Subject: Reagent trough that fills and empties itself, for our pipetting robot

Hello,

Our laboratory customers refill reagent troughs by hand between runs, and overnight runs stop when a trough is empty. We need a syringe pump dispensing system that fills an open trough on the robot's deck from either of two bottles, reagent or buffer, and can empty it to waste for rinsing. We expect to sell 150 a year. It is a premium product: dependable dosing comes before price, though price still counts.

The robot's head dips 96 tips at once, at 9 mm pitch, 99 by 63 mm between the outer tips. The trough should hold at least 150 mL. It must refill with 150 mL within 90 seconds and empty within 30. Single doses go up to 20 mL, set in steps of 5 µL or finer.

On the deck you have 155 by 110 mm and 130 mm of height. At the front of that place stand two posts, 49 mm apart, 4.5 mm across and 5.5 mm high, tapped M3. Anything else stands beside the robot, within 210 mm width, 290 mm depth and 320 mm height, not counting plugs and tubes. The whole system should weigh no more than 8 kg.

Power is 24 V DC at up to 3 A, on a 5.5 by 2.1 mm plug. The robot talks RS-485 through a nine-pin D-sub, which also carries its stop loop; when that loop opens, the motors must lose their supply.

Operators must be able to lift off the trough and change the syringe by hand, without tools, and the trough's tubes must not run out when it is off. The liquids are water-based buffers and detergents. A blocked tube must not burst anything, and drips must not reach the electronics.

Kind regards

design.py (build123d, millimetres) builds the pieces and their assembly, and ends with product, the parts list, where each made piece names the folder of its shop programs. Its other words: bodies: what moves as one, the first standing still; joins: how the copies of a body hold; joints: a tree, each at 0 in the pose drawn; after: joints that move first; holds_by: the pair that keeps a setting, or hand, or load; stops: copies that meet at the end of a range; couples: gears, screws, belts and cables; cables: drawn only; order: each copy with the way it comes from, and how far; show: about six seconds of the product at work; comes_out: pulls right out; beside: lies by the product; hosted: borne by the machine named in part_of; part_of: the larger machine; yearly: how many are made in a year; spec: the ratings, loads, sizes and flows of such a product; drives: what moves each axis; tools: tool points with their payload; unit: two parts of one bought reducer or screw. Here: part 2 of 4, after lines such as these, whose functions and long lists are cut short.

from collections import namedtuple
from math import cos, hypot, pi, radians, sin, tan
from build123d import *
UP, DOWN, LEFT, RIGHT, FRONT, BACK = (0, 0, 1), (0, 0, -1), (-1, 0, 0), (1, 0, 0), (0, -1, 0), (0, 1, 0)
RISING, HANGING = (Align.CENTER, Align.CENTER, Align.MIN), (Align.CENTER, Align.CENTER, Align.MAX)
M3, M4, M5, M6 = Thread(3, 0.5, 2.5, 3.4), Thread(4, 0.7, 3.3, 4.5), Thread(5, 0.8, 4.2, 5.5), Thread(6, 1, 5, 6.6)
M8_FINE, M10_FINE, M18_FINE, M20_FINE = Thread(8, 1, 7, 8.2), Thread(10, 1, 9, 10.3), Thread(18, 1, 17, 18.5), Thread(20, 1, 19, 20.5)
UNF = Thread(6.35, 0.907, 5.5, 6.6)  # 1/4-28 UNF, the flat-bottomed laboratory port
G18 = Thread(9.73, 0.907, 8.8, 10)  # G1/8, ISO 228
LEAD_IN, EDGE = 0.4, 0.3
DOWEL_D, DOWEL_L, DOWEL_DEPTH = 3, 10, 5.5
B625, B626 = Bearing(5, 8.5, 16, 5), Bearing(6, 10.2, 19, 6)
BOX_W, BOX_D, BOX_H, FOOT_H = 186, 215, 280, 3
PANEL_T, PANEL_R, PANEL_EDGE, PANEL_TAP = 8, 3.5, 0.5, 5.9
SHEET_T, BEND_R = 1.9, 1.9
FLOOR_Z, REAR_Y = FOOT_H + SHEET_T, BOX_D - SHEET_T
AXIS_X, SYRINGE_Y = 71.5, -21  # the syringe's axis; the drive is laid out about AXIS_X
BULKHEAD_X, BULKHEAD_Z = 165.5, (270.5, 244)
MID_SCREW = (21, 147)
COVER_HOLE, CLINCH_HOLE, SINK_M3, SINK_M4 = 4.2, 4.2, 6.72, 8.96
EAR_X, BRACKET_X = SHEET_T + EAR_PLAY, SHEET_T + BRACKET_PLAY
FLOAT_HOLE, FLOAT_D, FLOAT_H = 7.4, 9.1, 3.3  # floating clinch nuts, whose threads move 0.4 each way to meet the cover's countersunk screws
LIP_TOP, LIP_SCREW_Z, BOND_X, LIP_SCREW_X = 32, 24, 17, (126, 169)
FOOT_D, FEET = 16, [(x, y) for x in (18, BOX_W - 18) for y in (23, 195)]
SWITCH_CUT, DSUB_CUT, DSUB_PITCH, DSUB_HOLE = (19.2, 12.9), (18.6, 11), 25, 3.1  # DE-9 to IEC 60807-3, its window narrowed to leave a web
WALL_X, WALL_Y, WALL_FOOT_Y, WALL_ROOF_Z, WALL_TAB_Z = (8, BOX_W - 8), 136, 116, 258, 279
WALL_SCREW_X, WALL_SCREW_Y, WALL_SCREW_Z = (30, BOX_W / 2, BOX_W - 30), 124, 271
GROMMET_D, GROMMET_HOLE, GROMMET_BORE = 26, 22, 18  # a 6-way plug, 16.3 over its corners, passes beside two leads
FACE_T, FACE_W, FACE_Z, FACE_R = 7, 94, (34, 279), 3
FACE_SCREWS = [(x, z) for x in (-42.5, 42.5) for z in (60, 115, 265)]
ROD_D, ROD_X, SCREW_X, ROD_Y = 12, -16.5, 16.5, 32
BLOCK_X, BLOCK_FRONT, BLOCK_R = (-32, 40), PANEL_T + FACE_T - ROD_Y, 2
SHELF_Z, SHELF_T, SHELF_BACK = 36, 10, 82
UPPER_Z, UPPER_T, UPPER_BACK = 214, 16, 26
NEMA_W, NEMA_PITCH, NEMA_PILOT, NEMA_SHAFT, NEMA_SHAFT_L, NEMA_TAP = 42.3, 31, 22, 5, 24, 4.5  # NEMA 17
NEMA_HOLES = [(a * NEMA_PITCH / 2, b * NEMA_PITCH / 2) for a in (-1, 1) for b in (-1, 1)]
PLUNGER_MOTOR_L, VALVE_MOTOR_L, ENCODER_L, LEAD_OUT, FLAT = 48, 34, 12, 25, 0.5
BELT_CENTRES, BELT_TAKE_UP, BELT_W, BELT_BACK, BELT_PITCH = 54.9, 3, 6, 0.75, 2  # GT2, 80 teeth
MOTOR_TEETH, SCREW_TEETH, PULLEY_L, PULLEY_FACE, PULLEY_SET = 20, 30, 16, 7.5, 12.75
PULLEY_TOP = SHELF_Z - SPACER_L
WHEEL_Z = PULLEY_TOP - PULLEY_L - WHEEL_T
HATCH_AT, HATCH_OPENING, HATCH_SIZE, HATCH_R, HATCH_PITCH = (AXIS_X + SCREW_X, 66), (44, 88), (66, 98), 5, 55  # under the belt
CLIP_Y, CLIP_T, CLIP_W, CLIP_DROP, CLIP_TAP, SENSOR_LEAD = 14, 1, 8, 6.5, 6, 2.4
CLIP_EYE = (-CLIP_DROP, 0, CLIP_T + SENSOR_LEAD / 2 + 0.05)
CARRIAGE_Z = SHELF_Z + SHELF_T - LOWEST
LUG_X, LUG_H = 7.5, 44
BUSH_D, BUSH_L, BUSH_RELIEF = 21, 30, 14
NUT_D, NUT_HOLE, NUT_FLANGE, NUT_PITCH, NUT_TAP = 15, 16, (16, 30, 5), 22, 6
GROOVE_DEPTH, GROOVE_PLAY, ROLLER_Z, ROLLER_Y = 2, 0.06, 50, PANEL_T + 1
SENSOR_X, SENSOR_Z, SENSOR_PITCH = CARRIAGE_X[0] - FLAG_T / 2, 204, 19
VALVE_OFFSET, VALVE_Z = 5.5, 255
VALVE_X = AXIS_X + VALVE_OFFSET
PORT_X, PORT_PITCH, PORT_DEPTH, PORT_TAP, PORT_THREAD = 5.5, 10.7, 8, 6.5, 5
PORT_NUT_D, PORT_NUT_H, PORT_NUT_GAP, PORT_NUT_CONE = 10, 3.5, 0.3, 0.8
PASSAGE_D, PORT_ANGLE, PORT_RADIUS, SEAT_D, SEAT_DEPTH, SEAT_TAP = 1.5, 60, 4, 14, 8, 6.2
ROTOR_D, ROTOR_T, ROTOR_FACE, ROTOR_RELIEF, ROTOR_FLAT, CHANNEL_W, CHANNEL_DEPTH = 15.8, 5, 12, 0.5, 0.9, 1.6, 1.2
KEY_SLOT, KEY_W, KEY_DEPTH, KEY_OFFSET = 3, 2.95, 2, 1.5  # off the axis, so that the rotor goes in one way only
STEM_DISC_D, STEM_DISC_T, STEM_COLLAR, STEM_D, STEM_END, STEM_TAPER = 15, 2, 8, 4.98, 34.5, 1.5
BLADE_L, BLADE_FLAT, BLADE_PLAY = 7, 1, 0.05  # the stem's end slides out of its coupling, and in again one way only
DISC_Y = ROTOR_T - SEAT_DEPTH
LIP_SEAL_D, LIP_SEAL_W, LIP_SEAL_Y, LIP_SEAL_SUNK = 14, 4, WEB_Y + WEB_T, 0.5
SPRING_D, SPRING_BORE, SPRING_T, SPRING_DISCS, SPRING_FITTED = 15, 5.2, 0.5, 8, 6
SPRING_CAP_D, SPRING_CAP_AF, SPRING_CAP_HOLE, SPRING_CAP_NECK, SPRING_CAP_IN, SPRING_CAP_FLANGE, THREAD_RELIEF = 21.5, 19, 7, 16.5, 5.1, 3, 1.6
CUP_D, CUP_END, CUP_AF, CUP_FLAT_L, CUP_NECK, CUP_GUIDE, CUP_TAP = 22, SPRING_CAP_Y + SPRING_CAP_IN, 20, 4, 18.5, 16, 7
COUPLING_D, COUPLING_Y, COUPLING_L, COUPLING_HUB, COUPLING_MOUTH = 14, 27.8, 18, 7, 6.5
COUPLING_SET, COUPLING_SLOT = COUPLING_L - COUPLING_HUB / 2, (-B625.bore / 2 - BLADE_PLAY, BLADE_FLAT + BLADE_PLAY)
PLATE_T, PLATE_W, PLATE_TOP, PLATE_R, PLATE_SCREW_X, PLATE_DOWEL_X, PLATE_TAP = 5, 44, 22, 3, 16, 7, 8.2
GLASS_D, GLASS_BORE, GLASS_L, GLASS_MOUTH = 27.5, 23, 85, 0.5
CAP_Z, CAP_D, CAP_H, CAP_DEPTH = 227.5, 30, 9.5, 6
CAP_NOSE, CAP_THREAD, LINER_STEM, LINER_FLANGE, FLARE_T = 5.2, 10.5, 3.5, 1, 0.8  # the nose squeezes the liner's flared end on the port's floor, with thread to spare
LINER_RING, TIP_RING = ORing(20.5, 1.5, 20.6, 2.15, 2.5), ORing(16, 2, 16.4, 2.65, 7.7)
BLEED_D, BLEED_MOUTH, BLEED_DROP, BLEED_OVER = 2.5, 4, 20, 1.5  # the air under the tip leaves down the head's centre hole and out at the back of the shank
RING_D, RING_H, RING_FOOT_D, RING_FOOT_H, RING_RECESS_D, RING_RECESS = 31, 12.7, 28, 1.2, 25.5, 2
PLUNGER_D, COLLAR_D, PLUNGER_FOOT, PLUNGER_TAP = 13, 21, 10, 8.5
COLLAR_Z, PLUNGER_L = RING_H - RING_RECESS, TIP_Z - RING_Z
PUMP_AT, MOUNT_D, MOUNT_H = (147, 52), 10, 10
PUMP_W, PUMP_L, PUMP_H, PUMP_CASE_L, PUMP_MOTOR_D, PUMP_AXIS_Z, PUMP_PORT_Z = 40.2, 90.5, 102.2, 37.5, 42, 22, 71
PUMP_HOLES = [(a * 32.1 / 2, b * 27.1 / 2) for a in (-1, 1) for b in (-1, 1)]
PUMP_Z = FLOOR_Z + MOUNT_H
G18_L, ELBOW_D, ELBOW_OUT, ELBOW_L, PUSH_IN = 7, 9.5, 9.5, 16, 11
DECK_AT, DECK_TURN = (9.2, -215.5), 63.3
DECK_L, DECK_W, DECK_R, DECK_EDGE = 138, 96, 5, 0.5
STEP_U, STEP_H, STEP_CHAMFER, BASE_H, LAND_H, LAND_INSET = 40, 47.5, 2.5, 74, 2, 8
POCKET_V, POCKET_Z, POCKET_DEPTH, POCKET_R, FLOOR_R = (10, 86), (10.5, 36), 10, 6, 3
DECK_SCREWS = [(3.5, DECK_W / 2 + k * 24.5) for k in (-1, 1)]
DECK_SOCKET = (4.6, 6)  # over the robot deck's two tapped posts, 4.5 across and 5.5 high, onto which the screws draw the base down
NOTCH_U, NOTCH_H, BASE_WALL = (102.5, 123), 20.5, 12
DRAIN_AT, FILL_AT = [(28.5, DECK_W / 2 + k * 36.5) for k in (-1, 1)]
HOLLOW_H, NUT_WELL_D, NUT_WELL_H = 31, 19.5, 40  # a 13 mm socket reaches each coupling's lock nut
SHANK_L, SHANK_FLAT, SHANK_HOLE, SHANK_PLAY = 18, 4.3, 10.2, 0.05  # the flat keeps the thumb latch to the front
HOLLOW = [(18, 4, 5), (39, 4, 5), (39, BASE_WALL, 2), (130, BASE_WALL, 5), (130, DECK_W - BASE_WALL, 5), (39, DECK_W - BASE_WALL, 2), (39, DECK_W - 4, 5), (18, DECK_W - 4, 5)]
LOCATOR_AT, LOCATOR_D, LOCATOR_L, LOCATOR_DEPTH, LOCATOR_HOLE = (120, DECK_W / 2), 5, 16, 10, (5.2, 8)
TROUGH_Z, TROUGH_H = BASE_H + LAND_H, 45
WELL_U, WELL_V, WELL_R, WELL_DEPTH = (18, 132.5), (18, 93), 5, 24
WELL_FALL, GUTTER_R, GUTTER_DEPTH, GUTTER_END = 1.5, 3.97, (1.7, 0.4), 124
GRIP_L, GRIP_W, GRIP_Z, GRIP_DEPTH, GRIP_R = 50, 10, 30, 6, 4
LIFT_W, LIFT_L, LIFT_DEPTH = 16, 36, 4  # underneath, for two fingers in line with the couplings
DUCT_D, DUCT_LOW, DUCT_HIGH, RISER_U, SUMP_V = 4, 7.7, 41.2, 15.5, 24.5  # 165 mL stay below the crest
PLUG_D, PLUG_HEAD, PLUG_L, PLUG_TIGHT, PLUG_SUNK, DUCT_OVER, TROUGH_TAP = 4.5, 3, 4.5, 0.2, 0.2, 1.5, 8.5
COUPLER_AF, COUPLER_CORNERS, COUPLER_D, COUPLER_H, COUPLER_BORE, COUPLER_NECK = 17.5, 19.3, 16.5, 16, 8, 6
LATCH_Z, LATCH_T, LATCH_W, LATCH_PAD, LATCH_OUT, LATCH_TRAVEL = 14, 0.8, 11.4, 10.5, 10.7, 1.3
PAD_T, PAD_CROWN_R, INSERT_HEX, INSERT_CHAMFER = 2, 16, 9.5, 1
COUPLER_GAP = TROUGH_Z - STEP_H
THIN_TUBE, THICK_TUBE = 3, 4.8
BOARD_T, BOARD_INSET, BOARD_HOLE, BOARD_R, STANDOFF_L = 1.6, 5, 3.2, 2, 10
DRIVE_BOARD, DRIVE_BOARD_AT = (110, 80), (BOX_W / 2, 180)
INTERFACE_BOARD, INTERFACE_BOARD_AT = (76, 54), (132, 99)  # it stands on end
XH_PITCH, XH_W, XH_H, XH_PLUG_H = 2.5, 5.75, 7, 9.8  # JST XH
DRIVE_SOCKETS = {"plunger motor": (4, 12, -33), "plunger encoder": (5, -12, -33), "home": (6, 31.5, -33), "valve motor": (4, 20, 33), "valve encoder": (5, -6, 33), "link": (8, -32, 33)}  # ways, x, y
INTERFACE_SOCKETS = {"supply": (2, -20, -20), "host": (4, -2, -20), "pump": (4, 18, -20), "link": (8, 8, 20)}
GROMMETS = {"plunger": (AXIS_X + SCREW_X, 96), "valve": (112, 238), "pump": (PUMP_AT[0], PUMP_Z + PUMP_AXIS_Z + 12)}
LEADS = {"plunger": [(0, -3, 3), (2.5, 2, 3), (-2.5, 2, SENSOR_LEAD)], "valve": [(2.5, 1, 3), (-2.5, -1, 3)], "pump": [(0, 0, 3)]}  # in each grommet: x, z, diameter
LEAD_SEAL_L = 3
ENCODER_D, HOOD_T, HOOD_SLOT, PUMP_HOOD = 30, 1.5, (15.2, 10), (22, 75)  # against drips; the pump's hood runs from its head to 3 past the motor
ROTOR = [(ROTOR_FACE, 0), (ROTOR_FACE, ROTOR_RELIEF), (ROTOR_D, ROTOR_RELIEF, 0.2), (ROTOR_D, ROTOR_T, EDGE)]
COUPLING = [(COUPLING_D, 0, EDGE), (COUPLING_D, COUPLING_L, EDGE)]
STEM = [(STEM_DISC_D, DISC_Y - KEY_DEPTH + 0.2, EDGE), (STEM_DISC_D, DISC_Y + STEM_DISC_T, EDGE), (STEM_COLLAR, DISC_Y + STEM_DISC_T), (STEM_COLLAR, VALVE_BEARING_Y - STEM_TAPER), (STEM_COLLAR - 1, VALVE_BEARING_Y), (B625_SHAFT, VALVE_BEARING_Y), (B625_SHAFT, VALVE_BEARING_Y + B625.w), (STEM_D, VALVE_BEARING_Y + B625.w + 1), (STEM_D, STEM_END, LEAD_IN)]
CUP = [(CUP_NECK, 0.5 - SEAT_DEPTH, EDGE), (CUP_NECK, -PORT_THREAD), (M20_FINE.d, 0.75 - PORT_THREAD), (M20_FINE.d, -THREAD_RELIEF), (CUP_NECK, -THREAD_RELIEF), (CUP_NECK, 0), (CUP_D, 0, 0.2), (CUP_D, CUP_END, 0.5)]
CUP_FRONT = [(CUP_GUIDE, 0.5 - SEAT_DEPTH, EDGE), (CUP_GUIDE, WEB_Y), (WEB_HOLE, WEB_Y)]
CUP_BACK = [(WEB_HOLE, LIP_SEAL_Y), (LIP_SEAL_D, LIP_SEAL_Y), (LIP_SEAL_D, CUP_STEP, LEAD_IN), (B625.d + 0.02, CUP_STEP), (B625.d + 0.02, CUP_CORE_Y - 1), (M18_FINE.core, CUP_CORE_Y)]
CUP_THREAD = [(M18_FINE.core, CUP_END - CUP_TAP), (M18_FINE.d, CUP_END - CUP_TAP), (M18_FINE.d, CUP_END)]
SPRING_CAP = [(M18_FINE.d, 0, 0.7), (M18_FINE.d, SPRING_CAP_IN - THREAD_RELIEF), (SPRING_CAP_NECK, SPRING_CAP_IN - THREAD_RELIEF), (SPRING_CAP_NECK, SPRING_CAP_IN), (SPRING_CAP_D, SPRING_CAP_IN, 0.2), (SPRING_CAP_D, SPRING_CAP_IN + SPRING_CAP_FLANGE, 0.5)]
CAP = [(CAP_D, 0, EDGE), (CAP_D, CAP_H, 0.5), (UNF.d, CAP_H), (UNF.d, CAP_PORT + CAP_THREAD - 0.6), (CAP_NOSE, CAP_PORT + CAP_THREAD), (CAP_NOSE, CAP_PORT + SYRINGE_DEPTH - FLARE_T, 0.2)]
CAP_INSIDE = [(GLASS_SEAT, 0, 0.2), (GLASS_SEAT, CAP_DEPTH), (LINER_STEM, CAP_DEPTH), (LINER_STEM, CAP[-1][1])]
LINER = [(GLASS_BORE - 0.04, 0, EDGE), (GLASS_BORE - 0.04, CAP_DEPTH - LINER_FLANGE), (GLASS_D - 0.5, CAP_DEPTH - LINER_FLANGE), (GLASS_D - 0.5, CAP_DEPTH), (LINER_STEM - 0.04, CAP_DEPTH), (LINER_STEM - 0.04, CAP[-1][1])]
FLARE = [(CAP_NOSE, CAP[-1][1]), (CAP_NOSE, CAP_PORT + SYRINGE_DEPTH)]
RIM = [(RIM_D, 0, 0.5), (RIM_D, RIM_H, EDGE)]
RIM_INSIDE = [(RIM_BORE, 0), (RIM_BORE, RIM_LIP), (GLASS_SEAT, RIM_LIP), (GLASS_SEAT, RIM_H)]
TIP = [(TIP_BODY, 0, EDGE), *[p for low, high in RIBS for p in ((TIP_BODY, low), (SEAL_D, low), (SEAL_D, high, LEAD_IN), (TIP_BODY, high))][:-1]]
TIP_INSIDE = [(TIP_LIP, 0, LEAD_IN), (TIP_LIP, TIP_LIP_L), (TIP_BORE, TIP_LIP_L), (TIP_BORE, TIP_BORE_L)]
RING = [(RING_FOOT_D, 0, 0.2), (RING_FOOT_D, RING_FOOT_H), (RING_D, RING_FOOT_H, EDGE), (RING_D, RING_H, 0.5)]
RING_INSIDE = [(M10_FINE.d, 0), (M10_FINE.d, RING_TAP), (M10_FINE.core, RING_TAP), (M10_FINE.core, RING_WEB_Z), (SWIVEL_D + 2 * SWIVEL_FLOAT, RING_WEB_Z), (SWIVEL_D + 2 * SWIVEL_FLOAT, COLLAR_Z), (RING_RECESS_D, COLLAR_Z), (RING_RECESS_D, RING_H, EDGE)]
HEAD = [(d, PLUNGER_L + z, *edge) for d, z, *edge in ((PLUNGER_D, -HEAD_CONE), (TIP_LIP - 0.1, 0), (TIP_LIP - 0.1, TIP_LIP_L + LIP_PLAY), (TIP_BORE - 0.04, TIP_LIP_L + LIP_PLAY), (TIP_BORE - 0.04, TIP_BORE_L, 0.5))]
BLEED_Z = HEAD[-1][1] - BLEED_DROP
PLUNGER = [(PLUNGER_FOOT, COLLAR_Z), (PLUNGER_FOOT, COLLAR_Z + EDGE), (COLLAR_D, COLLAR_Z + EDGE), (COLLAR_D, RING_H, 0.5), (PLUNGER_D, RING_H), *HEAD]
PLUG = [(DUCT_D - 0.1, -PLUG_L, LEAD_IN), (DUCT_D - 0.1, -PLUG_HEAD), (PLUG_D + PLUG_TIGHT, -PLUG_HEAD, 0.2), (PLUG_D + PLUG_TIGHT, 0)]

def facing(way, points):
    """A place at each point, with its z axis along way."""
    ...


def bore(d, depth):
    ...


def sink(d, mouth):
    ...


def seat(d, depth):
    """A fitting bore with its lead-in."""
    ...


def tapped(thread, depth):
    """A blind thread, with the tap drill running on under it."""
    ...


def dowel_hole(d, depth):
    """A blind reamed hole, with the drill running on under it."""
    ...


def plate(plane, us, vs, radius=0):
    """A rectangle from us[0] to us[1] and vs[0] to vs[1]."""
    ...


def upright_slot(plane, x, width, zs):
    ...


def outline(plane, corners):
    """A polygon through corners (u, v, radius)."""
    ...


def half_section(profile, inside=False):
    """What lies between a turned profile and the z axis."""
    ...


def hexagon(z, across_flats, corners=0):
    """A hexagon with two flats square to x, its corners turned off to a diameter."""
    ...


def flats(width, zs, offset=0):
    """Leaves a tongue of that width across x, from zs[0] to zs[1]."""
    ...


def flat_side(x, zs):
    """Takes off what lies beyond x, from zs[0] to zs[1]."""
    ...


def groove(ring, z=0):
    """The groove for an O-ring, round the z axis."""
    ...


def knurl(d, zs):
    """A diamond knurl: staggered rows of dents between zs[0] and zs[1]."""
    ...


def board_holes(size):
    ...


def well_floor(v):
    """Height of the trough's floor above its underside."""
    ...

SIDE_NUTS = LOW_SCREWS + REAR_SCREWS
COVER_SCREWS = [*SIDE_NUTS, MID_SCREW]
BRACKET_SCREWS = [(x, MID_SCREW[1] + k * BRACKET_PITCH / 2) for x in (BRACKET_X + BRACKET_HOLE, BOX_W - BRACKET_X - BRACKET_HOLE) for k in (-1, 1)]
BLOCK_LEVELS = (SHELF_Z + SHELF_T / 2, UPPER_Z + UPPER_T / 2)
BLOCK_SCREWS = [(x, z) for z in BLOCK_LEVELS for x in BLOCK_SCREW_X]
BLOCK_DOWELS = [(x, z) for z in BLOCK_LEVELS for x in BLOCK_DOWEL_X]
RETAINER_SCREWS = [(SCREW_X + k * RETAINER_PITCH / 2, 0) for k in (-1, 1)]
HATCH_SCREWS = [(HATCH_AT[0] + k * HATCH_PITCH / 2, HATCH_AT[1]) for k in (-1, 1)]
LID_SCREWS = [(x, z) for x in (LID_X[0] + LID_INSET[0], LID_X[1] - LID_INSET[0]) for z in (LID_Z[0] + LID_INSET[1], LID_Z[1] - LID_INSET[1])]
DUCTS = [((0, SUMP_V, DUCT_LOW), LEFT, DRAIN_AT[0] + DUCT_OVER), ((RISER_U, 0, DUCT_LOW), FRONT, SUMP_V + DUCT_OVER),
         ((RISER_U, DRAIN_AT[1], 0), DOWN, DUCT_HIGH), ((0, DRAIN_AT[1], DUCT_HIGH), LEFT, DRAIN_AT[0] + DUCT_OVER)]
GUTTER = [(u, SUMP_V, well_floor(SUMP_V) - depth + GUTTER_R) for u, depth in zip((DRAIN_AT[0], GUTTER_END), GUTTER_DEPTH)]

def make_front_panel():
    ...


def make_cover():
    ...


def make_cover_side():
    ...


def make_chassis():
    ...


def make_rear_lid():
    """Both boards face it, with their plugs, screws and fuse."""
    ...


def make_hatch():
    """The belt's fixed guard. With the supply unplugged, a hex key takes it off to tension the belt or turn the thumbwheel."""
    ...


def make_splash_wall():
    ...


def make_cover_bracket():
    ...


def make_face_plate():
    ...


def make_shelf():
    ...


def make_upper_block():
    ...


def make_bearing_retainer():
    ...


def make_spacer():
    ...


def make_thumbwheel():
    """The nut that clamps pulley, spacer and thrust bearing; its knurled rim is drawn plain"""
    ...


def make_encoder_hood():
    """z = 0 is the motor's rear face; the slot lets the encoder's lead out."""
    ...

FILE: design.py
def make_valve_rotor():
    """The flat on its rim clocks the channel to the slot."""
    with BuildPart() as part:
        revolve(half_section(ROTOR))
        with BuildSketch():
            with Locations((PORT_RADIUS / 2, 0)):
                SlotCenterToCenter(PORT_RADIUS, CHANNEL_W)
        extrude(amount=CHANNEL_DEPTH, mode=Mode.SUBTRACT)
        with Locations((-KEY_OFFSET, 0, ROTOR_T)):
            Box(KEY_SLOT, 2 * ROTOR_D, KEY_DEPTH, align=HANGING, mode=Mode.SUBTRACT)
        flat_side(ROTOR_D / 2 - ROTOR_FLAT, (ROTOR_T - KEY_DEPTH, ROTOR_T))
    return part.part


def make_valve_stem():
    with BuildPart() as part:
        revolve(half_section(STEM))
        flats(KEY_W, (STEM[0][1], DISC_Y), -KEY_OFFSET)
        flat_side(BLADE_FLAT, (STEM_END - BLADE_L, STEM_END))
    return part.part


def make_valve_coupling():
    """Stays on the motor's shaft; its slot takes the stem's blade."""
    with BuildPart() as part:
        revolve(half_section(COUPLING))
        with Locations((0, 0, COUPLING_L)):
            dowel_hole(NEMA_SHAFT + 0.02, COUPLING_HUB)
        with Locations(*facing(DOWN, [(0, 0, 0)])):
            sink(0, COUPLING_MOUTH)
        extrude(plate(Plane.XY, COUPLING_SLOT, (-COUPLING_D, COUPLING_D)), BLADE_L, mode=Mode.SUBTRACT)
        with Locations(*facing(RIGHT, [(COUPLING_D / 2, 0, COUPLING_SET)])):
            bore(M3.d, COUPLING_D / 2)
    return part.part


def make_valve_retainer():
    """Rotor and stem go in from the front; seal, bearing, springs and cap from behind."""
    with BuildPart() as part:
        revolve(half_section(CUP))
        revolve(half_section(CUP_FRONT + CUP_BACK + CUP_THREAD, inside=True), mode=Mode.SUBTRACT)
        flats(CUP_AF, (CUP_END - CUP_FLAT_L, CUP_END))
    return part.part


def make_spring_cap():
    """Threaded M18x1."""
    with BuildPart() as part:
        revolve(half_section(SPRING_CAP))
        Hole(SPRING_CAP_HOLE / 2)
        flats(SPRING_CAP_AF, (SPRING_CAP_IN, SPRING_CAP_IN + SPRING_CAP_FLANGE))
    return part.part


# ---------------------------------------------------------------- syringe
def make_syringe_cap():
    """The stem is threaded 1/4-28 UNF."""
    with BuildPart() as part:
        revolve(half_section(CAP))
        revolve(half_section(CAP_INSIDE, inside=True), mode=Mode.SUBTRACT)
        knurl(CAP_D, (EDGE, CAP_H - 0.5))
    return part.part


def liner(profile):
    with BuildPart() as part:
        revolve(half_section(profile))
        groove(LINER_RING)
        Hole(PASSAGE_D / 2)
    return part.part


def make_cap_liner():
    """Its stem's end is flared hot over the cap's nose."""
    return liner(LINER + FLARE)


def make_barrel_rim():
    with BuildPart() as part:
        revolve(half_section(RIM))
        revolve(half_section(RIM_INSIDE, inside=True), mode=Mode.SUBTRACT)
    return part.part


def make_plunger_tip():
    with BuildPart() as part:
        revolve(half_section(TIP))
        revolve(half_section(TIP_INSIDE, inside=True), mode=Mode.SUBTRACT)
    return part.part


def make_plunger_rod():
    with BuildPart() as part:
        revolve(half_section(PLUNGER))
        groove(TIP_RING, PLUNGER_L)
        with Locations((0, 0, HEAD[-1][1])):
            bore(BLEED_D, BLEED_DROP + BLEED_OVER)
            sink(BLEED_D, BLEED_MOUTH)
        with Locations(*facing(BACK, [(0, PLUNGER_D / 2, BLEED_Z)])):
            bore(BLEED_D, PLUNGER_D / 2)
        with Locations(*facing(DOWN, [(0, 0, COLLAR_Z)])):
            tapped(M4, PLUNGER_TAP)
    return part.part


def make_plunger_ring():
    """A captive thumb nut, which couples the plunger to the arm's stud."""
    with BuildPart() as part:
        revolve(half_section(RING))
        revolve(half_section(RING_INSIDE, inside=True), mode=Mode.SUBTRACT)
        knurl(RING_D, (RING_FOOT_H + EDGE, RING_H - 0.5))
    return part.part


# ---------------------------------------------------------------- deck unit
def make_base():
    with BuildPart() as part:
        extrude(plate(Plane.XY, (0, DECK_L), (0, DECK_W), DECK_R), STEP_H)
        extrude(plate(Plane.XY, (STEP_U, DECK_L), (0, DECK_W), DECK_R), BASE_H)
        chamfer(part.faces().sort_by(Axis.Z)[-1].edges(), DECK_EDGE)
        extrude(plate(Plane.XY.offset(BASE_H), (STEP_U + LAND_INSET, DECK_L - LAND_INSET), (LAND_INSET, DECK_W - LAND_INSET), DECK_R), LAND_H)
        with BuildSketch(Plane.XZ):
            Polygon((0, STEP_H - STEP_CHAMFER), (STEP_CHAMFER, STEP_H), (0, STEP_H), align=None)
        extrude(amount=DECK_W, dir=BACK, mode=Mode.SUBTRACT)
        with BuildPart(mode=Mode.SUBTRACT) as pocket:
            extrude(plate(Plane.YZ, POCKET_V, POCKET_Z, POCKET_R), POCKET_DEPTH)
            fillet(pocket.faces().sort_by(Axis.X)[-1].edges(), FLOOR_R)
        extrude(outline(Plane.XY, HOLLOW), HOLLOW_H, mode=Mode.SUBTRACT)
        extrude(plate(Plane.XY, NOTCH_U, (0, BASE_WALL)), NOTCH_H, mode=Mode.SUBTRACT)
        with Locations(*facing(DOWN, [(*DRAIN_AT, 0), (*FILL_AT, 0)])):
            bore(NUT_WELL_D, NUT_WELL_H)
        with BuildSketch(mode=Mode.PRIVATE) as shank_hole:
            Circle(SHANK_HOLE / 2)
            split(bisect_by=Plane.YZ.offset(SHANK_FLAT + SHANK_PLAY), keep=Keep.BOTTOM)
            fillet(shank_hole.vertices().filter_by_position(Axis.X, SHANK_FLAT, SHANK_HOLE), 2)
        with BuildSketch():
            with Locations(DRAIN_AT, FILL_AT):
                add(shank_hole.sketch)
        extrude(amount=STEP_H, mode=Mode.SUBTRACT)
        with Locations(*[(u, v, POCKET_Z[0]) for u, v in DECK_SCREWS]):
            bore(M3.clear, POCKET_Z[0])
        with Locations(*facing(DOWN, [(u, v, 0) for u, v in DECK_SCREWS])):
            seat(*DECK_SOCKET)
        with Locations((*LOCATOR_AT, TROUGH_Z)):
            dowel_hole(LOCATOR_D - 0.03, LOCATOR_DEPTH)
    return part.part


def make_trough():
    start, end = map(Vector, GUTTER)
    with BuildPart() as part:
        extrude(plate(Plane.XY, (0, DECK_L), (0, DECK_W), DECK_R), TROUGH_H)
        chamfer(part.faces().sort_by(Axis.Z)[-1].edges(), DECK_EDGE)
        with BuildPart(mode=Mode.SUBTRACT) as well:
            extrude(plate(Plane.XY, WELL_U, WELL_V, WELL_R), TROUGH_H)
            split(bisect_by=Plane((0, 0, well_floor(0)), z_dir=(0, -sin(radians(WELL_FALL)), cos(radians(WELL_FALL)))))
            fillet(well.faces().sort_by(Axis.Z)[0].edges(), FLOOR_R)
        with BuildSketch(Plane(start, x_dir=end - start, z_dir=FRONT)):
            SlotCenterPoint(((end - start).length / 2, 0), (0, 0), 2 * GUTTER_R)
            split(bisect_by=Plane.XZ)
        revolve(axis=Axis(start, end - start), mode=Mode.SUBTRACT)
        with BuildPart(mode=Mode.SUBTRACT) as grip:
            with BuildSketch(Plane.YZ):
                with Locations((DECK_W / 2, GRIP_Z)):
                    SlotOverall(GRIP_L, GRIP_W)
            extrude(amount=GRIP_DEPTH)
            fillet(grip.faces().sort_by(Axis.X)[-1].edges(), GRIP_R)
        with BuildPart(mode=Mode.SUBTRACT) as lift:
            extrude(upright_slot(Plane.XY, DRAIN_AT[0], LIFT_W, ((DECK_W - LIFT_L) / 2, (DECK_W + LIFT_L) / 2)), LIFT_DEPTH)
            fillet(lift.faces().sort_by(Axis.Z)[-1].edges(), FLOOR_R)
        with Locations(*facing(DOWN, [(*DRAIN_AT, 0), (*FILL_AT, 0)])):
            tapped(G18, TROUGH_TAP)
            bore(DUCT_D, DUCT_HIGH)
        with Locations((DRAIN_AT[0], SUMP_V, TROUGH_H)):
            bore(DUCT_D, TROUGH_H - DUCT_LOW)
        for mouth, way, depth in DUCTS:
            with Locations(*facing(way, [mouth])):
                bore(DUCT_D, depth)
                bore(PLUG_D, PLUG_HEAD + PLUG_SUNK)
        with Locations(*facing(DOWN, [(*LOCATOR_AT, 0)])):
            seat(*LOCATOR_HOLE)
    return part.part


def make_duct_plug():
    """Its pilot stands in the duct while the horn drives the head, a shear joint, down to the shoulder."""
    with BuildPart() as part:
        revolve(half_section(PLUG))
    return part.part


# ---------------------------------------------------------------- boards
def bare_board(size):
    with BuildPart() as part:
        with BuildSketch():
            RectangleRounded(*size, BOARD_R)
            with Locations(*board_holes(size)):
                Circle(BOARD_HOLE / 2, mode=Mode.SUBTRACT)
        extrude(amount=BOARD_T)
    return part.part


def make_drive_board():
    return bare_board(DRIVE_BOARD)


def make_interface_board():
    return bare_board(INTERFACE_BOARD)


# ---------------------------------------------------------------- standard parts
def make_sleeve(d, hole, length, edge=0):
    """Washers, pins, bearing rings, bushings and standoffs."""
    with BuildPart() as part:
        Cylinder(d / 2, length, align=RISING)
        if edge:
            chamfer(part.edges().filter_by(GeomType.CIRCLE), edge)
        if hole:
            Hole(hole / 2)
    return part.part


def make_barrel():
    with BuildPart() as part:
        Cylinder(GLASS_D / 2, GLASS_L, align=RISING)
        revolve(half_section([(GLASS_BORE, 0, GLASS_MOUTH), (GLASS_BORE, GLASS_L, GLASS_MOUTH)], inside=True), mode=Mode.SUBTRACT)
    return part.part


def make_cap_screw(thread, length):
    head, key = {3: (5.5, 2.5), 4: (7, 3)}[thread.d]
    with BuildPart() as part:
        revolve(half_section([(thread.d, -length, 0.12 * thread.d), (thread.d, 0), (head, 0), (head, thread.d, 0.1 * thread.d)]))
        extrude(hexagon(thread.d, key), -0.55 * thread.d, mode=Mode.SUBTRACT)
    return part.part


def make_button_screw(thread, length):
    head, high, key = {3: (5.7, 1.65, 2), 4: (7.6, 2.2, 2.5)}[thread.d]
    with BuildPart() as part:
        revolve(half_section([(thread.d, -length, 0.12 * thread.d), (thread.d, 0), (head, 0), (head, high)]))
        fillet(part.edges().sort_by(Axis.Z)[-1], 0.85 * high)
        extrude(hexagon(high, key), -0.6 * high, mode=Mode.SUBTRACT)
    return part.part


def make_countersunk_screw(thread, length):
    head, key = {3: (SINK_M3, 2), 4: (SINK_M4, 2.5)}[thread.d]
    with BuildPart() as part:
        revolve(half_section([(thread.d, -length, 0.1 * thread.d), (thread.d, (thread.d - head) / 2), (head, 0)]))
        extrude(hexagon(0, key), -0.44 * thread.d, mode=Mode.SUBTRACT)
    return part.part


def make_set_screw(thread, length):
    with BuildPart() as part:
        revolve(half_section([(thread.d, -length, 0.12 * thread.d), (thread.d, 0)]))
        extrude(hexagon(0, thread.d / 2), -1.5, mode=Mode.SUBTRACT)
    return part.part


def make_shoulder_screw(thread, length, d, shoulder):
    head, high = {3: (6.5, 3), 4: (8, 2.5)}[thread.d]
    with BuildPart() as part:
        revolve(half_section([(thread.d, -length, EDGE), (thread.d, 0), (d, 0), (d, shoulder), (head, shoulder), (head, shoulder + high, EDGE)]))
        extrude(hexagon(shoulder + high, 2.5), -1.8, mode=Mode.SUBTRACT)
    return part.part


def make_nut(thread, across_flats, height):
    with BuildPart() as part:
        extrude(hexagon(0, across_flats), height)
        Hole(thread.d / 2)
    return part.part


def make_clinch_nut():
    with BuildPart() as part:
        revolve(half_section([(CLINCH_HOLE, -0.9), (CLINCH_HOLE, 0), (6.3, 0), (6.3, 1.5)]))
        Hole(M3.d / 2)
    return part.part


def make_floating_nut():
    with BuildPart() as part:
        revolve(half_section([(FLOAT_HOLE, -0.9), (FLOAT_HOLE, 0), (FLOAT_D, 0), (FLOAT_D, FLOAT_H / 2, EDGE), (5.5, FLOAT_H / 2), (5.5, FLOAT_H, EDGE)]))
        Hole(M3.d / 2)
    return part.part


def make_foot():
    with BuildPart() as part:
        Cone(0.42 * FOOT_D, FOOT_D / 2, FOOT_H, align=HANGING)
    return part.part


def make_grommet():
    with BuildPart() as part:
        revolve(half_section([(GROMMET_D, -1.5, 0.8), (GROMMET_D, 0), (GROMMET_HOLE, 0), (GROMMET_HOLE, SHEET_T), (GROMMET_D, SHEET_T), (GROMMET_D, SHEET_T + 1.5, 0.8)]))
        Hole(GROMMET_BORE / 2)
    return part.part


def make_lead_seal(leads):
    """Slit to each hole, so that it goes round leads with their plugs on; slits and squeeze stay undrawn."""
    with BuildPart() as part:
        Cylinder(GROMMET_BORE / 2, LEAD_SEAL_L)
        for x, z, d in leads:
            with Locations((x, -z, 0)):
                Hole(d / 2 + 0.1)
    return part.part


def make_clip():
    """P-clip: its tab lies on z = 0, and the lead runs along y."""
    with BuildPart() as part:
        extrude(plate(Plane.XY, (-CLIP_DROP, CLIP_W / 2), (-CLIP_W / 2, CLIP_W / 2)), CLIP_T)
        Hole(M3.clear / 2)
        with Locations(*facing(BACK, [CLIP_EYE])):
            Cylinder(SENSOR_LEAD / 2 + CLIP_T - 0.05, CLIP_W)
            Cylinder(SENSOR_LEAD / 2, CLIP_W, mode=Mode.SUBTRACT)
    return part.part


def make_o_ring(hole, cord):
    with BuildPart() as part:
        Torus((hole + cord) / 2, cord / 2)
    return part.part

# ---------------------------------------------------------------- bought units
def make_stepper(length):
    """NEMA 17 stepper with an encoder on its rear; both leads leave on the +y side."""
    with BuildPart() as part:
        with BuildSketch() as frame:
            Rectangle(NEMA_W, NEMA_W)
            chamfer(frame.vertices(), 4)
        extrude(amount=-length)
        with Locations((0, 0, -length / 2)), PolarLocations(NEMA_W * 0.71, 4, 45):
            Box(9, 14, length - 17, mode=Mode.SUBTRACT)
        Cylinder(NEMA_PILOT / 2, 2, align=RISING)
        with Locations((0, 0, -length)):
            Cylinder(ENCODER_D / 2, ENCODER_L, align=HANGING)
        with Locations((0, LEAD_OUT / 2, 4.5 - length), (0, LEAD_OUT / 2, -length - ENCODER_L / 2)):
            Box(15, LEAD_OUT, 7)
        with Locations(*NEMA_HOLES):
            bore(M3.d, NEMA_TAP)
        with Locations((0, 0, 2)):
            bore(NEMA_SHAFT + 0.1, length + 8)
    return part.part


def make_stepper_shaft(length):
    with BuildPart() as part:
        revolve(half_section([(NEMA_SHAFT, -length - 5.9), (NEMA_SHAFT, NEMA_SHAFT_L, EDGE)]))
        with Locations((NEMA_SHAFT / 2, 0, NEMA_SHAFT_L)):
            Box(2 * FLAT, NEMA_SHAFT, 18, align=HANGING, mode=Mode.SUBTRACT)
    return part.part


def make_valve_spring():
    step = SPRING_FITTED / SPRING_DISCS
    inner, outer = SPRING_BORE / 2, SPRING_D / 2
    with BuildPart() as part:
        with BuildSketch(Plane.XZ) as section:
            Polygon((outer, -0.02), (outer, SPRING_T), (inner, step + 0.02), (inner, step - SPRING_T), align=None)
            mirror(about=Plane.XZ.offset(-step))
            pair = section.sketch_local
            with Locations(*[(0, k * step) for k in range(2, SPRING_DISCS, 2)]):
                add(pair)
        revolve()
    return part.part


def make_lip_seal():
    """Its lip faces the rotor."""
    with BuildPart() as part:
        revolve(half_section([(LIP_SEAL_D + 0.1, 0, EDGE), (LIP_SEAL_D + 0.1, LIP_SEAL_W, EDGE)]))
        revolve(half_section([(10, 0), (STEM_COLLAR - 0.2, 1.2), (10, 3), (10, LIP_SEAL_W)], inside=True), mode=Mode.SUBTRACT)
    return part.part


def pulley_d(teeth):
    return teeth * BELT_PITCH / 3.14159 - 0.51


def make_pulley(teeth, hole):
    d = pulley_d(teeth)
    with BuildPart() as part:
        revolve(half_section([(d + 4, 0), (d + 4, 1), (d, 1), (d, 1 + PULLEY_FACE), (d + 4, 1 + PULLEY_FACE), (d + 4, 2 + PULLEY_FACE), (16, 2 + PULLEY_FACE), (16, PULLEY_L, EDGE)]))
        with Locations((0, 0, 1)), PolarLocations(d / 2 - 0.2, teeth):
            Cylinder(0.56, PULLEY_FACE, align=RISING, mode=Mode.SUBTRACT)
        Hole(hole / 2 + 0.01)
        with Locations(*facing(RIGHT, [(8, 0, PULLEY_SET)])):
            bore(M3.d, 8)
    return part.part


def make_belt():
    """The belt's back, without its teeth"""
    large, small = pulley_d(SCREW_TEETH) / 2, pulley_d(MOTOR_TEETH) / 2
    lean = (large - small) / BELT_CENTRES
    with BuildPart() as part:
        with BuildSketch():
            for more, mode in ((BELT_BACK, Mode.ADD), (0, Mode.SUBTRACT)):
                (x0, y0), (x1, y1) = [((r + more) * (1 - lean**2) ** 0.5, y + (r + more) * lean) for r, y in ((large, 0), (small, BELT_CENTRES))]
                with BuildLine():
                    ThreePointArc((-x0, y0), (0, -large - more), (x0, y0))
                    Line((x0, y0), (x1, y1))
                    ThreePointArc((x1, y1), (0, BELT_CENTRES + small + more), (-x1, y1))
                    Line((-x1, y1), (-x0, y0))
                make_face(mode=mode)
        extrude(amount=BELT_W / 2, both=True)
    return part.part


def make_lead_screw():
    """Tr10x6 (P2), three starts; z = 0 is the shoulder that bears on the thrust bearing."""
    seat_z = SHELF_Z + B626.w
    top = UPPER_Z - 0.5 - seat_z
    with BuildPart() as part:
        revolve(half_section([(B626.bore, WHEEL_Z - 4.5 - seat_z, 0.6), (B626.bore, 0), (10, 0, 0.2), (10, top, 0.5), (B626.bore - 0.01, top), (B626.bore - 0.01, top + 8, LEAD_IN)]))
        with Locations((B626.bore / 2, 0, PULLEY_TOP - PULLEY_SET - seat_z)):
            Box(2 * FLAT, B626.bore, 5, mode=Mode.SUBTRACT)
    return part.part


def make_lead_nut():
    with BuildPart() as part:
        with BuildSketch():
            RectangleRounded(*NUT_FLANGE[:2], 6)
        extrude(amount=NUT_FLANGE[2])
        Cylinder(NUT_D / 2, LUG_H - 3, align=HANGING)
        Hole(5.05)
        with GridLocations(0, NUT_PITCH, 1, 2):
            Hole(2.15)
    return part.part


def make_home_sensor():
    with BuildPart() as part:
        with BuildSketch():
            SlotOverall(SENSOR_PITCH + 6.4, 6.4)
            with GridLocations(SENSOR_PITCH, 0, 2, 1):
                Circle(1.6, mode=Mode.SUBTRACT)
        extrude(amount=2.5)
        Box(12.4, 6.4, 11, align=RISING)
        with Locations((0, 0, 3)):
            Box(3.2, 6.4, 8, align=RISING, mode=Mode.SUBTRACT)
    return part.part


def make_drain_pump():
    with BuildPart() as part:
        Box(PUMP_W, PUMP_CASE_L, 56, align=RISING)
        with Locations(*[(a * PUMP_W / 2, k * 7.5, z) for a in (-1, 1) for k in (-1.5, -0.5, 0.5, 1.5) for z in (13, 45)]):
            Box(3, 5, 12, mode=Mode.SUBTRACT)
        extrude(plate(Plane.XY.offset(56), (-PUMP_W / 2, PUMP_W / 2), (-PUMP_CASE_L / 2, PUMP_W - PUMP_CASE_L / 2), 3), 31)
        revolve(half_section([(34, 87), (24, 93), (22, PUMP_H, 2)]))
        with Locations(*facing(BACK, [(0, PUMP_CASE_L / 2, PUMP_AXIS_Z)])):
            Cylinder(PUMP_MOTOR_D / 2, PUMP_L - PUMP_CASE_L, align=RISING)
        with Locations(*facing(BACK, [(0, PUMP_L - PUMP_CASE_L / 2, PUMP_AXIS_Z)])):
            bore(6.1, PUMP_L - 5)
        with Locations(*facing(BACK, [(0, 11, PUMP_AXIS_Z)])):
            bore(26, 22)
        with Locations(*facing(LEFT, [(-PUMP_W / 2, 0, PUMP_PORT_Z)]), *facing(RIGHT, [(PUMP_W / 2, 0, PUMP_PORT_Z)])):
            bore(G18.d, G18_L + 2)
            bore(4, PUMP_W / 2)
        with Locations(*facing(DOWN, [(x, y, 0) for x, y in PUMP_HOLES])):
            bore(M3.d, 7)
    return part.part


def make_pump_shaft():
    with BuildPart() as part:
        revolve(half_section([(6, 5.1 - PUMP_CASE_L / 2), (6, PUMP_L - PUMP_CASE_L / 2, EDGE)]))
        with Locations((1.5, 0, 0)):
            Cylinder(9.5, 8)
    return part.part


def make_pump_mount():
    with BuildPart() as part:
        revolve(half_section([(MOUNT_D, 0), (MOUNT_D, MOUNT_H), (M3.d, MOUNT_H), (M3.d, MOUNT_H + 6, EDGE)]))
        with Locations(*facing(DOWN, [(0, 0, 0)])):
            bore(M3.d, 5)
    return part.part


def elbow_head(tube, depth):
    """The push-in socket along +x, and the passage from it to so far under z = 0; the collet's teeth and O-ring stay undrawn"""
    Cylinder(4, ELBOW_OUT, align=RISING)
    with Locations(*facing(RIGHT, [(-ELBOW_D / 2, 0, ELBOW_OUT)])):
        Cylinder(ELBOW_D / 2, ELBOW_L + ELBOW_D / 2 - 1.5, align=RISING)
    with Locations(*facing(RIGHT, [(ELBOW_L, 0, ELBOW_OUT)])):
        Cylinder(tube / 2 + 1.5, 1.5, align=HANGING)
        bore(tube + 0.1, PUSH_IN)
        bore(0.6 * tube, ELBOW_L)
    with Locations((0, 0, ELBOW_OUT + 1.8)):
        bore(3.2, ELBOW_OUT + 1.8 + depth)


def make_drain_elbow():
    """G1/8 swivel elbow."""
    with BuildPart() as part:
        Cylinder(G18.d / 2, G18_L, align=HANGING)
        extrude(hexagon(0, 12, 13.2), 4.5)
        elbow_head(THICK_TUBE, G18_L)
    return part.part


def make_stem_elbow(tube):
    """Its stem is pushed by hand into a coupling's collet."""
    with BuildPart() as part:
        revolve(half_section([(THICK_TUBE + 0.08, -PUSH_IN, EDGE), (THICK_TUBE + 0.08, 0)]))
        elbow_head(tube, PUSH_IN)
    return part.part


def make_bulkhead():
    with BuildPart() as part:
        revolve(half_section([(M10_FINE.d, -24, 0.6), (M10_FINE.d, 14, 0.6)]))
        extrude(hexagon(0, 15), 4)
        Hole(1.2)
    return part.part


def make_bulkhead_nut():
    with BuildPart() as part:
        revolve(half_section([(14.2, 0, LEAD_IN), (14.2, 12), (13.2, 17.5, 0.5)]))
        with Locations((0, 0, 1.5)), PolarLocations(6.7, 8, 22.5):
            Cylinder(1.3, 10, align=RISING)
        with Locations(*facing(DOWN, [(0, 0, 0)])):
            bore(M10_FINE.d, 11)
        Hole(2.8)
    return part.part


def make_port_nut():
    top = PORT_NUT_GAP + PORT_NUT_H
    with BuildPart() as part:
        revolve(half_section([(CAP_NOSE, -PORT_DEPTH), (CAP_NOSE, -PORT_THREAD), (UNF.d, -PORT_THREAD), (UNF.d, PORT_NUT_GAP), (PORT_NUT_D, PORT_NUT_GAP), (PORT_NUT_D, top - PORT_NUT_CONE), (THIN_TUBE + 1, top)]))
        Hole(PASSAGE_D / 2)
    return part.part


def make_coupler():
    """Valved panel-mount quick coupling with a push-in end; its poppet and the latch's spring stay undrawn"""
    with BuildPart() as part:
        revolve(half_section([(8, -SHANK_L), (8, 1.5 - SHANK_L), (M10_FINE.d, 1.5 - SHANK_L, 0.6), (M10_FINE.d, 0), (COUPLER_D, 0), (COUPLER_D, COUPLER_H, EDGE)]))
        flat_side(SHANK_FLAT, (-SHANK_L, 0))
        with Locations(*facing(DOWN, [(0, 0, -SHANK_L)])):
            seat(THICK_TUBE, PUSH_IN)
        extrude(hexagon(0, COUPLER_AF, COUPLER_CORNERS), 6.5)
        with Locations(*facing(LEFT, [(0, 0, LATCH_Z - LATCH_PAD / 2 + 1)])):
            Cylinder(2, LATCH_OUT - LATCH_TRAVEL, align=RISING)
        with Locations((0, 0, LATCH_Z + LATCH_T / 2)):
            Box(2 * COUPLER_D, LATCH_W + 0.1, LATCH_T + 0.1, mode=Mode.SUBTRACT)
        with Locations((0, 0, COUPLER_H)):
            seat(COUPLER_BORE, 12)
        Hole(1.6)
    return part.part


def make_latch():
    pad_z = LATCH_Z + LATCH_T / 2 - LATCH_PAD / 2
    with BuildPart() as part:
        with Locations(*facing(LEFT, [(-LATCH_OUT, 0, pad_z)])):
            Cylinder(LATCH_PAD / 2, 2 * PAD_T, align=RISING)
        with Locations(*facing(BACK, [(PAD_CROWN_R - LATCH_OUT - PAD_T, 0, pad_z)])):
            Cylinder(PAD_CROWN_R, 2 * LATCH_PAD, mode=Mode.INTERSECT)
        with BuildSketch(Plane.XY.offset(LATCH_Z)):
            Polygon((-LATCH_OUT - 1, -2.5), (-5, -LATCH_W / 2), (5, -LATCH_W / 2), (COUPLER_D / 2 + LATCH_T, -1.5), (COUPLER_D / 2 + LATCH_T, 1.5), (5, LATCH_W / 2), (-5, LATCH_W / 2), (-LATCH_OUT - 1, 2.5), align=None)
            with Locations((-LATCH_TRAVEL, 0)):
                Circle(COUPLER_NECK / 2 + 0.05 + LATCH_TRAVEL, mode=Mode.SUBTRACT)
        extrude(amount=LATCH_T)
        with Locations((COUPLER_D / 2 + LATCH_T / 2, 0, LATCH_Z)):
            Box(LATCH_T, 3, 1.2, align=HANGING)
    return part.part


def make_coupler_insert():
    """z = 0 is the face that bears on the trough."""
    catch, seal, nose = LATCH_Z - COUPLER_GAP, 8 - COUPLER_GAP, COUPLER_BORE - 0.1
    collar = COUPLER_H + 0.2 - COUPLER_GAP
    with BuildPart() as part:
        revolve(half_section([(COUPLER_CORNERS, -INSERT_HEX, INSERT_CHAMFER), (COUPLER_CORNERS, 0)]))
        extrude(hexagon(0, COUPLER_AF), -INSERT_HEX, mode=Mode.INTERSECT)
        revolve(half_section([(nose, seal - 3.5, 0.9), (nose, seal - 1.05), (5.5, seal - 1.05), (5.5, seal + 1.05), (nose, seal + 1.05), (nose, catch - 0.1), (COUPLER_NECK, catch - 0.1), (COUPLER_NECK, catch + LATCH_T + 0.2),
                              (nose, catch + LATCH_T + 0.2), (nose, collar), (COUPLER_D, collar, EDGE), (COUPLER_D, 0), (G18.d, 0), (G18.d, G18_L, 0.6)]))
        Hole(1.6)
    return part.part


def make_jack():
    with BuildPart() as part:
        revolve(half_section([(6.5, -13), (6.5, -8), (M8_FINE.d, -8), (M8_FINE.d, 0), (10, 0), (10, 2)]))
        with Locations((0, 0, 2)):
            bore(5.6, 10)
        with Locations((0, 0, -8)):
            Cylinder(1, 9, align=RISING)
    return part.part


def make_switch():
    with BuildPart() as part:
        Box(21, 15, 2, align=RISING)
        Box(19, 12.7, 11, align=HANGING)
        with Locations((-3.5, 0, -11), (3.5, 0, -11)):
            Box(0.8, 4.8, 6.1, align=HANGING)
        with BuildSketch(Plane.XZ):
            Polygon((-8.3, 2), (8.3, 2), (8.3, 5.1), (-8.3, 2.6), align=None)
        extrude(amount=5, both=True)
    return part.part


def make_host_socket():
    """DE-9 socket; z = 0 is the face of its flange, which has two M3 nuts."""
    with BuildPart() as part:
        with BuildSketch():
            RectangleRounded(30.8, 12.5, 1)
        extrude(amount=-4.5)
        with BuildSketch(Plane.XY.offset(-9)) as shell:
            Trapezoid(17.5, 8, 80)
            fillet(shell.vertices(), 2)
        extrude(amount=15)
        with GridLocations(DSUB_PITCH, 0, 2, 1):
            Hole(M3.d / 2)
        with Locations(*[(k * 1.385, 1.42 if k % 2 else -1.42, 6) for k in range(-4, 5)]):
            bore(1.1, 5)
    return part.part


def make_jack_post():
    with BuildPart() as part:
        extrude(hexagon(0, 4.75), 4)
        Cylinder(M3.d / 2, 6, align=HANGING)
        with Locations((0, 0, 4)):
            bore(2.8, 3.2)
    return part.part


def make_socket(ways):
    """Upright header with a key slot in one wall."""
    length = (ways - 1) * XH_PITCH + 4.9
    with BuildPart() as part:
        Box(length, XH_W, XH_H, align=RISING)
        with Locations((0, 0, 2)):
            Box(length - 1.6, XH_W - 1.6, XH_H, align=RISING, mode=Mode.SUBTRACT)
        with Locations((0, XH_W / 2, 2)):
            Box(1.6, 2, XH_H, align=RISING, mode=Mode.SUBTRACT)
    return part.part


def make_plug(ways):
    length = (ways - 1) * XH_PITCH + 3.3
    with BuildPart() as part:
        with Locations((0, 0, 2)):
            Box(length, XH_W - 1.56, XH_PLUG_H - 2, align=RISING)
        with Locations((0, XH_W / 2 - 1, 2.5)):
            Box(1.4, 1.8, XH_PLUG_H - 2.5, align=RISING)
    return part.part


# ---------------------------------------------------------------- where things stand
ALONG_Y = Rot(-90, 0, 0)
deck = Pos(*DECK_AT) * Rot(0, 0, DECK_TURN)
trough_at = deck * Pos(0, 0, TROUGH_Z)
syringe = Pos(AXIS_X, SYRINGE_Y)
column = Pos(AXIS_X, ROD_Y)
shelf_at, upper_at, carriage_at = (column * Pos(0, 0, z) for z in (SHELF_Z, UPPER_Z, CARRIAGE_Z))
screw_axis = column * Pos(SCREW_X, 0)
plunger_motor_at = shelf_at * Pos(SCREW_X, BELT_CENTRES, SHELF_T) * Rot(0, 180, 0)
screw_pulley_at = screw_axis * Pos(0, 0, PULLEY_TOP) * Rot(180, 0, 0)
motor_pulley_at = screw_axis * Pos(0, BELT_CENTRES, PULLEY_TOP - 2 - PULLEY_FACE) * Rot(0, 0, 180)
roller_at = Pos(AXIS_X, ROLLER_Y, CARRIAGE_Z + ROLLER_Z) * ALONG_Y
valve_at = Pos(VALVE_X, 0, VALVE_Z)
valve_axis = valve_at * ALONG_Y
motor_plate_at = valve_at * Pos(0, ROD_Y + UPPER_BACK)
valve_motor_at = motor_plate_at * Plane((0, PLATE_T, 0), x_dir=DOWN, z_dir=FRONT).location
rotor_turn = Rot(0, 0, 90)
coupling_at = valve_axis * Pos(0, 0, COUPLING_Y)
sensor_at = Pos(AXIS_X + SENSOR_X, PANEL_T + FACE_T, SENSOR_Z) * ALONG_Y
clip_at = upper_at * Plane((BLOCK_X[0], CLIP_Y, UPPER_T / 2), x_dir=UP, z_dir=LEFT).location
pump_at = Pos(*PUMP_AT, PUMP_Z)
seal_at = {name: Pos(x, WALL_Y + SHEET_T / 2, z) * ALONG_Y for name, (x, z) in GROMMETS.items()}
pump_elbows = [pump_at * Plane((way[0] * PUMP_W / 2, 0, PUMP_PORT_Z), x_dir=UP, z_dir=way).location for way in (LEFT, RIGHT)]
trough_elbow_at, fill_elbow_at = (deck * Plane((*at, STEP_H - SHANK_L), x_dir=(1, side * 1.4, 0), z_dir=DOWN).location for at, side in ((DRAIN_AT, 1), (FILL_AT, -1)))
couplers = [deck * Pos(*at, STEP_H) for at in (DRAIN_AT, FILL_AT)]
bulkheads = [Plane((BULKHEAD_X, 0, z), x_dir=RIGHT, z_dir=FRONT).location for z in BULKHEAD_Z]
brackets = [Pos(BRACKET_X, PANEL_T, MID_SCREW[1]), Pos(BOX_W - BRACKET_X, PANEL_T, MID_SCREW[1]) * Rot(0, 180, 0)]
drive_board_at = Plane((DRIVE_BOARD_AT[0], WALL_Y + STANDOFF_L, DRIVE_BOARD_AT[1]), x_dir=LEFT, z_dir=BACK).location
interface_board_at = Plane((INTERFACE_BOARD_AT[0], WALL_Y + STANDOFF_L, INTERFACE_BOARD_AT[1]), x_dir=UP, z_dir=BACK).location
BOARDS = {"Drive board": (drive_board_at, DRIVE_SOCKETS), "Interface board": (interface_board_at, INTERFACE_SOCKETS)}
SOCKETS = {(board, name): (ways, at * Pos(x, y, BOARD_T)) for board, (at, sockets) in BOARDS.items() for name, (ways, x, y) in sockets.items()}
WAYS = (2, 4, 5, 6, 8)
sockets_of = {n: [key for key, (ways, _) in SOCKETS.items() if ways == n] for n in WAYS}


def socket_copy(board, name, kind="Socket"):
    ways = SOCKETS[board, name][0]
    return f"{kind} {ways} way-{sockets_of[ways].index((board, name)) + 1}"


def point(place, *at):
    return [round(v, 3) for v in (place * Pos(*at)).position]


def way_of(place, way):
    return [round(v, 5) for v in (place * Pos(*way)).position - place.position]


if __name__ == "__main__":
    cover_bracket, duct_plug, clinch_nut, floating_nut, foot = make_cover_bracket(), make_duct_plug(), make_clinch_nut(), make_floating_nut(), make_foot()
    inner_625, outer_625 = make_sleeve(B625.ring, B625.bore, B625.w), make_sleeve(B625.d, B625.ring, B625.w, EDGE)
    inner_626, outer_626 = make_sleeve(B626.ring, B626.bore, B626.w), make_sleeve(B626.d, B626.ring, B626.w, EDGE)
    dowel, standoff, washer = make_sleeve(DOWEL_D, 0, DOWEL_L, EDGE), make_sleeve(CLINCH_HOLE, M3.d, STANDOFF_L), make_sleeve(7, 3.2, 0.5)
    bushing, small_screw = make_sleeve(BUSH_D, ROD_D + 0.03, BUSH_L, LEAD_IN), make_button_screw(M3, 6)
    elbow, coupler, latch, insert = make_drain_elbow(), make_coupler(), make_latch(), make_coupler_insert()
    bulkhead_nut, back_nut = make_bulkhead_nut(), make_nut(M10_FINE, 13, 5)
    screw_bearings = [screw_axis * Pos(0, 0, z) for z in (SHELF_Z, UPPER_Z)]
    assembly = Compound(children=[
        Location() * make_front_panel(),  # Front panel-1
        Location() * make_chassis(),  # Chassis-1
        Location() * make_cover(),  # Cover-1
        Location() * make_cover_side(),  # Cover side-1
        Location() * make_splash_wall(),  # Splash wall-1
        Location() * make_rear_lid(),  # Rear lid-1
        *[place * clinch_nut for place in facing(FRONT, [(x, REAR_Y, z) for x, z in LID_SCREWS])],  # Lid nut
        *[place * small_screw for place in facing(BACK, [(x, BOX_D + SHEET_T, z) for x, z in LID_SCREWS])],  # Lid screw
        Pos(*HATCH_AT, FOOT_H - SHEET_T) * make_hatch(),  # Hatch-1
        *[Pos(x, y, FLOOR_Z) * clinch_nut for x, y in HATCH_SCREWS],  # Hatch nut
        *[place * make_countersunk_screw(M3, 6) for place in facing(DOWN, [(x, y, FOOT_H - SHEET_T) for x, y in HATCH_SCREWS])],  # Hatch screw
        *[place * cover_bracket for place in brackets],  # Cover bracket
        *[Pos(x, y, FOOT_H) * foot for x, y in FEET],  # Foot
        *[place * floating_nut for x, way in ((EAR_X + SHEET_T, RIGHT), (BOX_W - EAR_X - SHEET_T, LEFT)) for place in facing(way, [(x, y, z) for y, z in SIDE_NUTS])],  # Side nut
        *[place * Pos(SHEET_T, MID_SCREW[0] - PANEL_T) * Rot(0, 90, 0) * floating_nut for place in brackets],  # Bracket nut
        *[place * clinch_nut for place in facing(UP, [(x, WALL_SCREW_Y, FLOOR_Z + SHEET_T) for x in WALL_SCREW_X]) + facing(FRONT, [(x, REAR_Y - SHEET_T, WALL_SCREW_Z) for x in WALL_SCREW_X])],  # Wall nut
        Pos(BOND_X, PANEL_T + SHEET_T, LIP_SCREW_Z) * ALONG_Y * clinch_nut,  # Bonding nut-1
        Pos(BOND_X, 0, LIP_SCREW_Z) * Rot(90, 0, 0) * make_button_screw(M3, 12),  # Bonding screw-1
        *[place * make_countersunk_screw(M3, 8) for x, way in ((0, LEFT), (BOX_W, RIGHT)) for place in facing(way, [(x, y, z) for y, z in COVER_SCREWS])],  # Cover screw
        *[place * small_screw for place in facing(BACK, [(x, PANEL_T + SHEET_T, z) for x, z in BRACKET_SCREWS])],  # Bracket screw
        *[place * small_screw for place in facing(BACK, [(x, PANEL_T + SHEET_T, LIP_SCREW_Z) for x in LIP_SCREW_X])],  # Lip screw
        *[place * small_screw for place in facing(DOWN, [(x, WALL_SCREW_Y, FOOT_H) for x in WALL_SCREW_X]) + facing(BACK, [(x, BOX_D, WALL_SCREW_Z) for x in WALL_SCREW_X])],  # Wall screw
        *[Pos(x, WALL_Y, z) * ALONG_Y * make_grommet() for x, z in GROMMETS.values()],  # Grommet
        seal_at["plunger"] * make_lead_seal(LEADS["plunger"]),  # Plunger lead seal-1
        seal_at["valve"] * make_lead_seal(LEADS["valve"]),  # Valve lead seal-1
        seal_at["pump"] * make_lead_seal(LEADS["pump"]),  # Pump lead seal-1
        Pos(AXIS_X, PANEL_T) * make_face_plate(),  # Face plate-1
        *[place * make_cap_screw(M3, 12) for place in facing(BACK, [(AXIS_X + x, PANEL_T + FACE_T, z) for x, z in FACE_SCREWS])],  # Face plate screw
        shelf_at * make_shelf(),  # Shelf-1
        upper_at * make_upper_block(),  # Upper block-1
        *[place * make_countersunk_screw(M4, 16) for place in facing(FRONT, [(AXIS_X + x, PANEL_T, z) for x, z in BLOCK_SCREWS])],  # Block screw
        *[place * dowel for place in facing(BACK, [(AXIS_X + x, PANEL_T + FACE_T - DOWEL_L / 2, z) for x, z in BLOCK_DOWELS])],  # Block dowel
        shelf_at * Pos(ROD_X, 0) * make_sleeve(ROD_D, 0, UPPER_Z + UPPER_T - SHELF_Z, 0.5),  # Guide rod-1
        *[column * place * make_set_screw(M4, 8) for place in facing(LEFT, [(ROD_X - ROD_D / 2 - 8, 0, z) for z in BLOCK_LEVELS])],  # Rod set screw
        *[place * outer_626 for place in screw_bearings],  # Screw bearing outer
        *[place * inner_626 for place in screw_bearings],  # Screw bearing inner
        shelf_at * Pos(SCREW_X, 0, -SHEET_T) * make_bearing_retainer(),  # Bearing retainer-1
        *[shelf_at * place * make_button_screw(M3, 8) for place in facing(DOWN, [(x, y, -SHEET_T) for x, y in RETAINER_SCREWS])],  # Retainer screw
        screw_axis * Pos(0, 0, SHELF_Z + B626.w) * make_lead_screw(),  # Lead screw-1
        screw_axis * Pos(0, 0, PULLEY_TOP) * make_spacer(),  # Spacer-1
        screw_pulley_at * make_pulley(SCREW_TEETH, B626.bore),  # Screw pulley-1
        screw_pulley_at * Pos(B626.bore / 2 - FLAT + 5, 0, PULLEY_SET) * Rot(0, 90, 0) * make_set_screw(M3, 5),  # Pulley set screw-1
        screw_axis * Pos(0, 0, WHEEL_Z) * make_thumbwheel(),  # Thumbwheel-1
        screw_axis * Pos(0, 0, WHEEL_Z - 3.2) * make_nut(M6, 10, 3.2),  # Lock nut-1
        plunger_motor_at * make_stepper(PLUNGER_MOTOR_L),  # Plunger motor-1
        plunger_motor_at * make_stepper_shaft(PLUNGER_MOTOR_L),  # Plunger motor shaft-1
        *[place * Pos(0, 0, -length) * make_encoder_hood() for place, length in ((plunger_motor_at, PLUNGER_MOTOR_L), (valve_motor_at, VALVE_MOTOR_L))],  # Encoder hood
        motor_pulley_at * make_pulley(MOTOR_TEETH, NEMA_SHAFT),  # Motor pulley-1
        motor_pulley_at * Pos(NEMA_SHAFT / 2 - FLAT + 5, 0, PULLEY_SET) * Rot(0, 90, 0) * make_set_screw(M3, 5),  # Pulley set screw-2
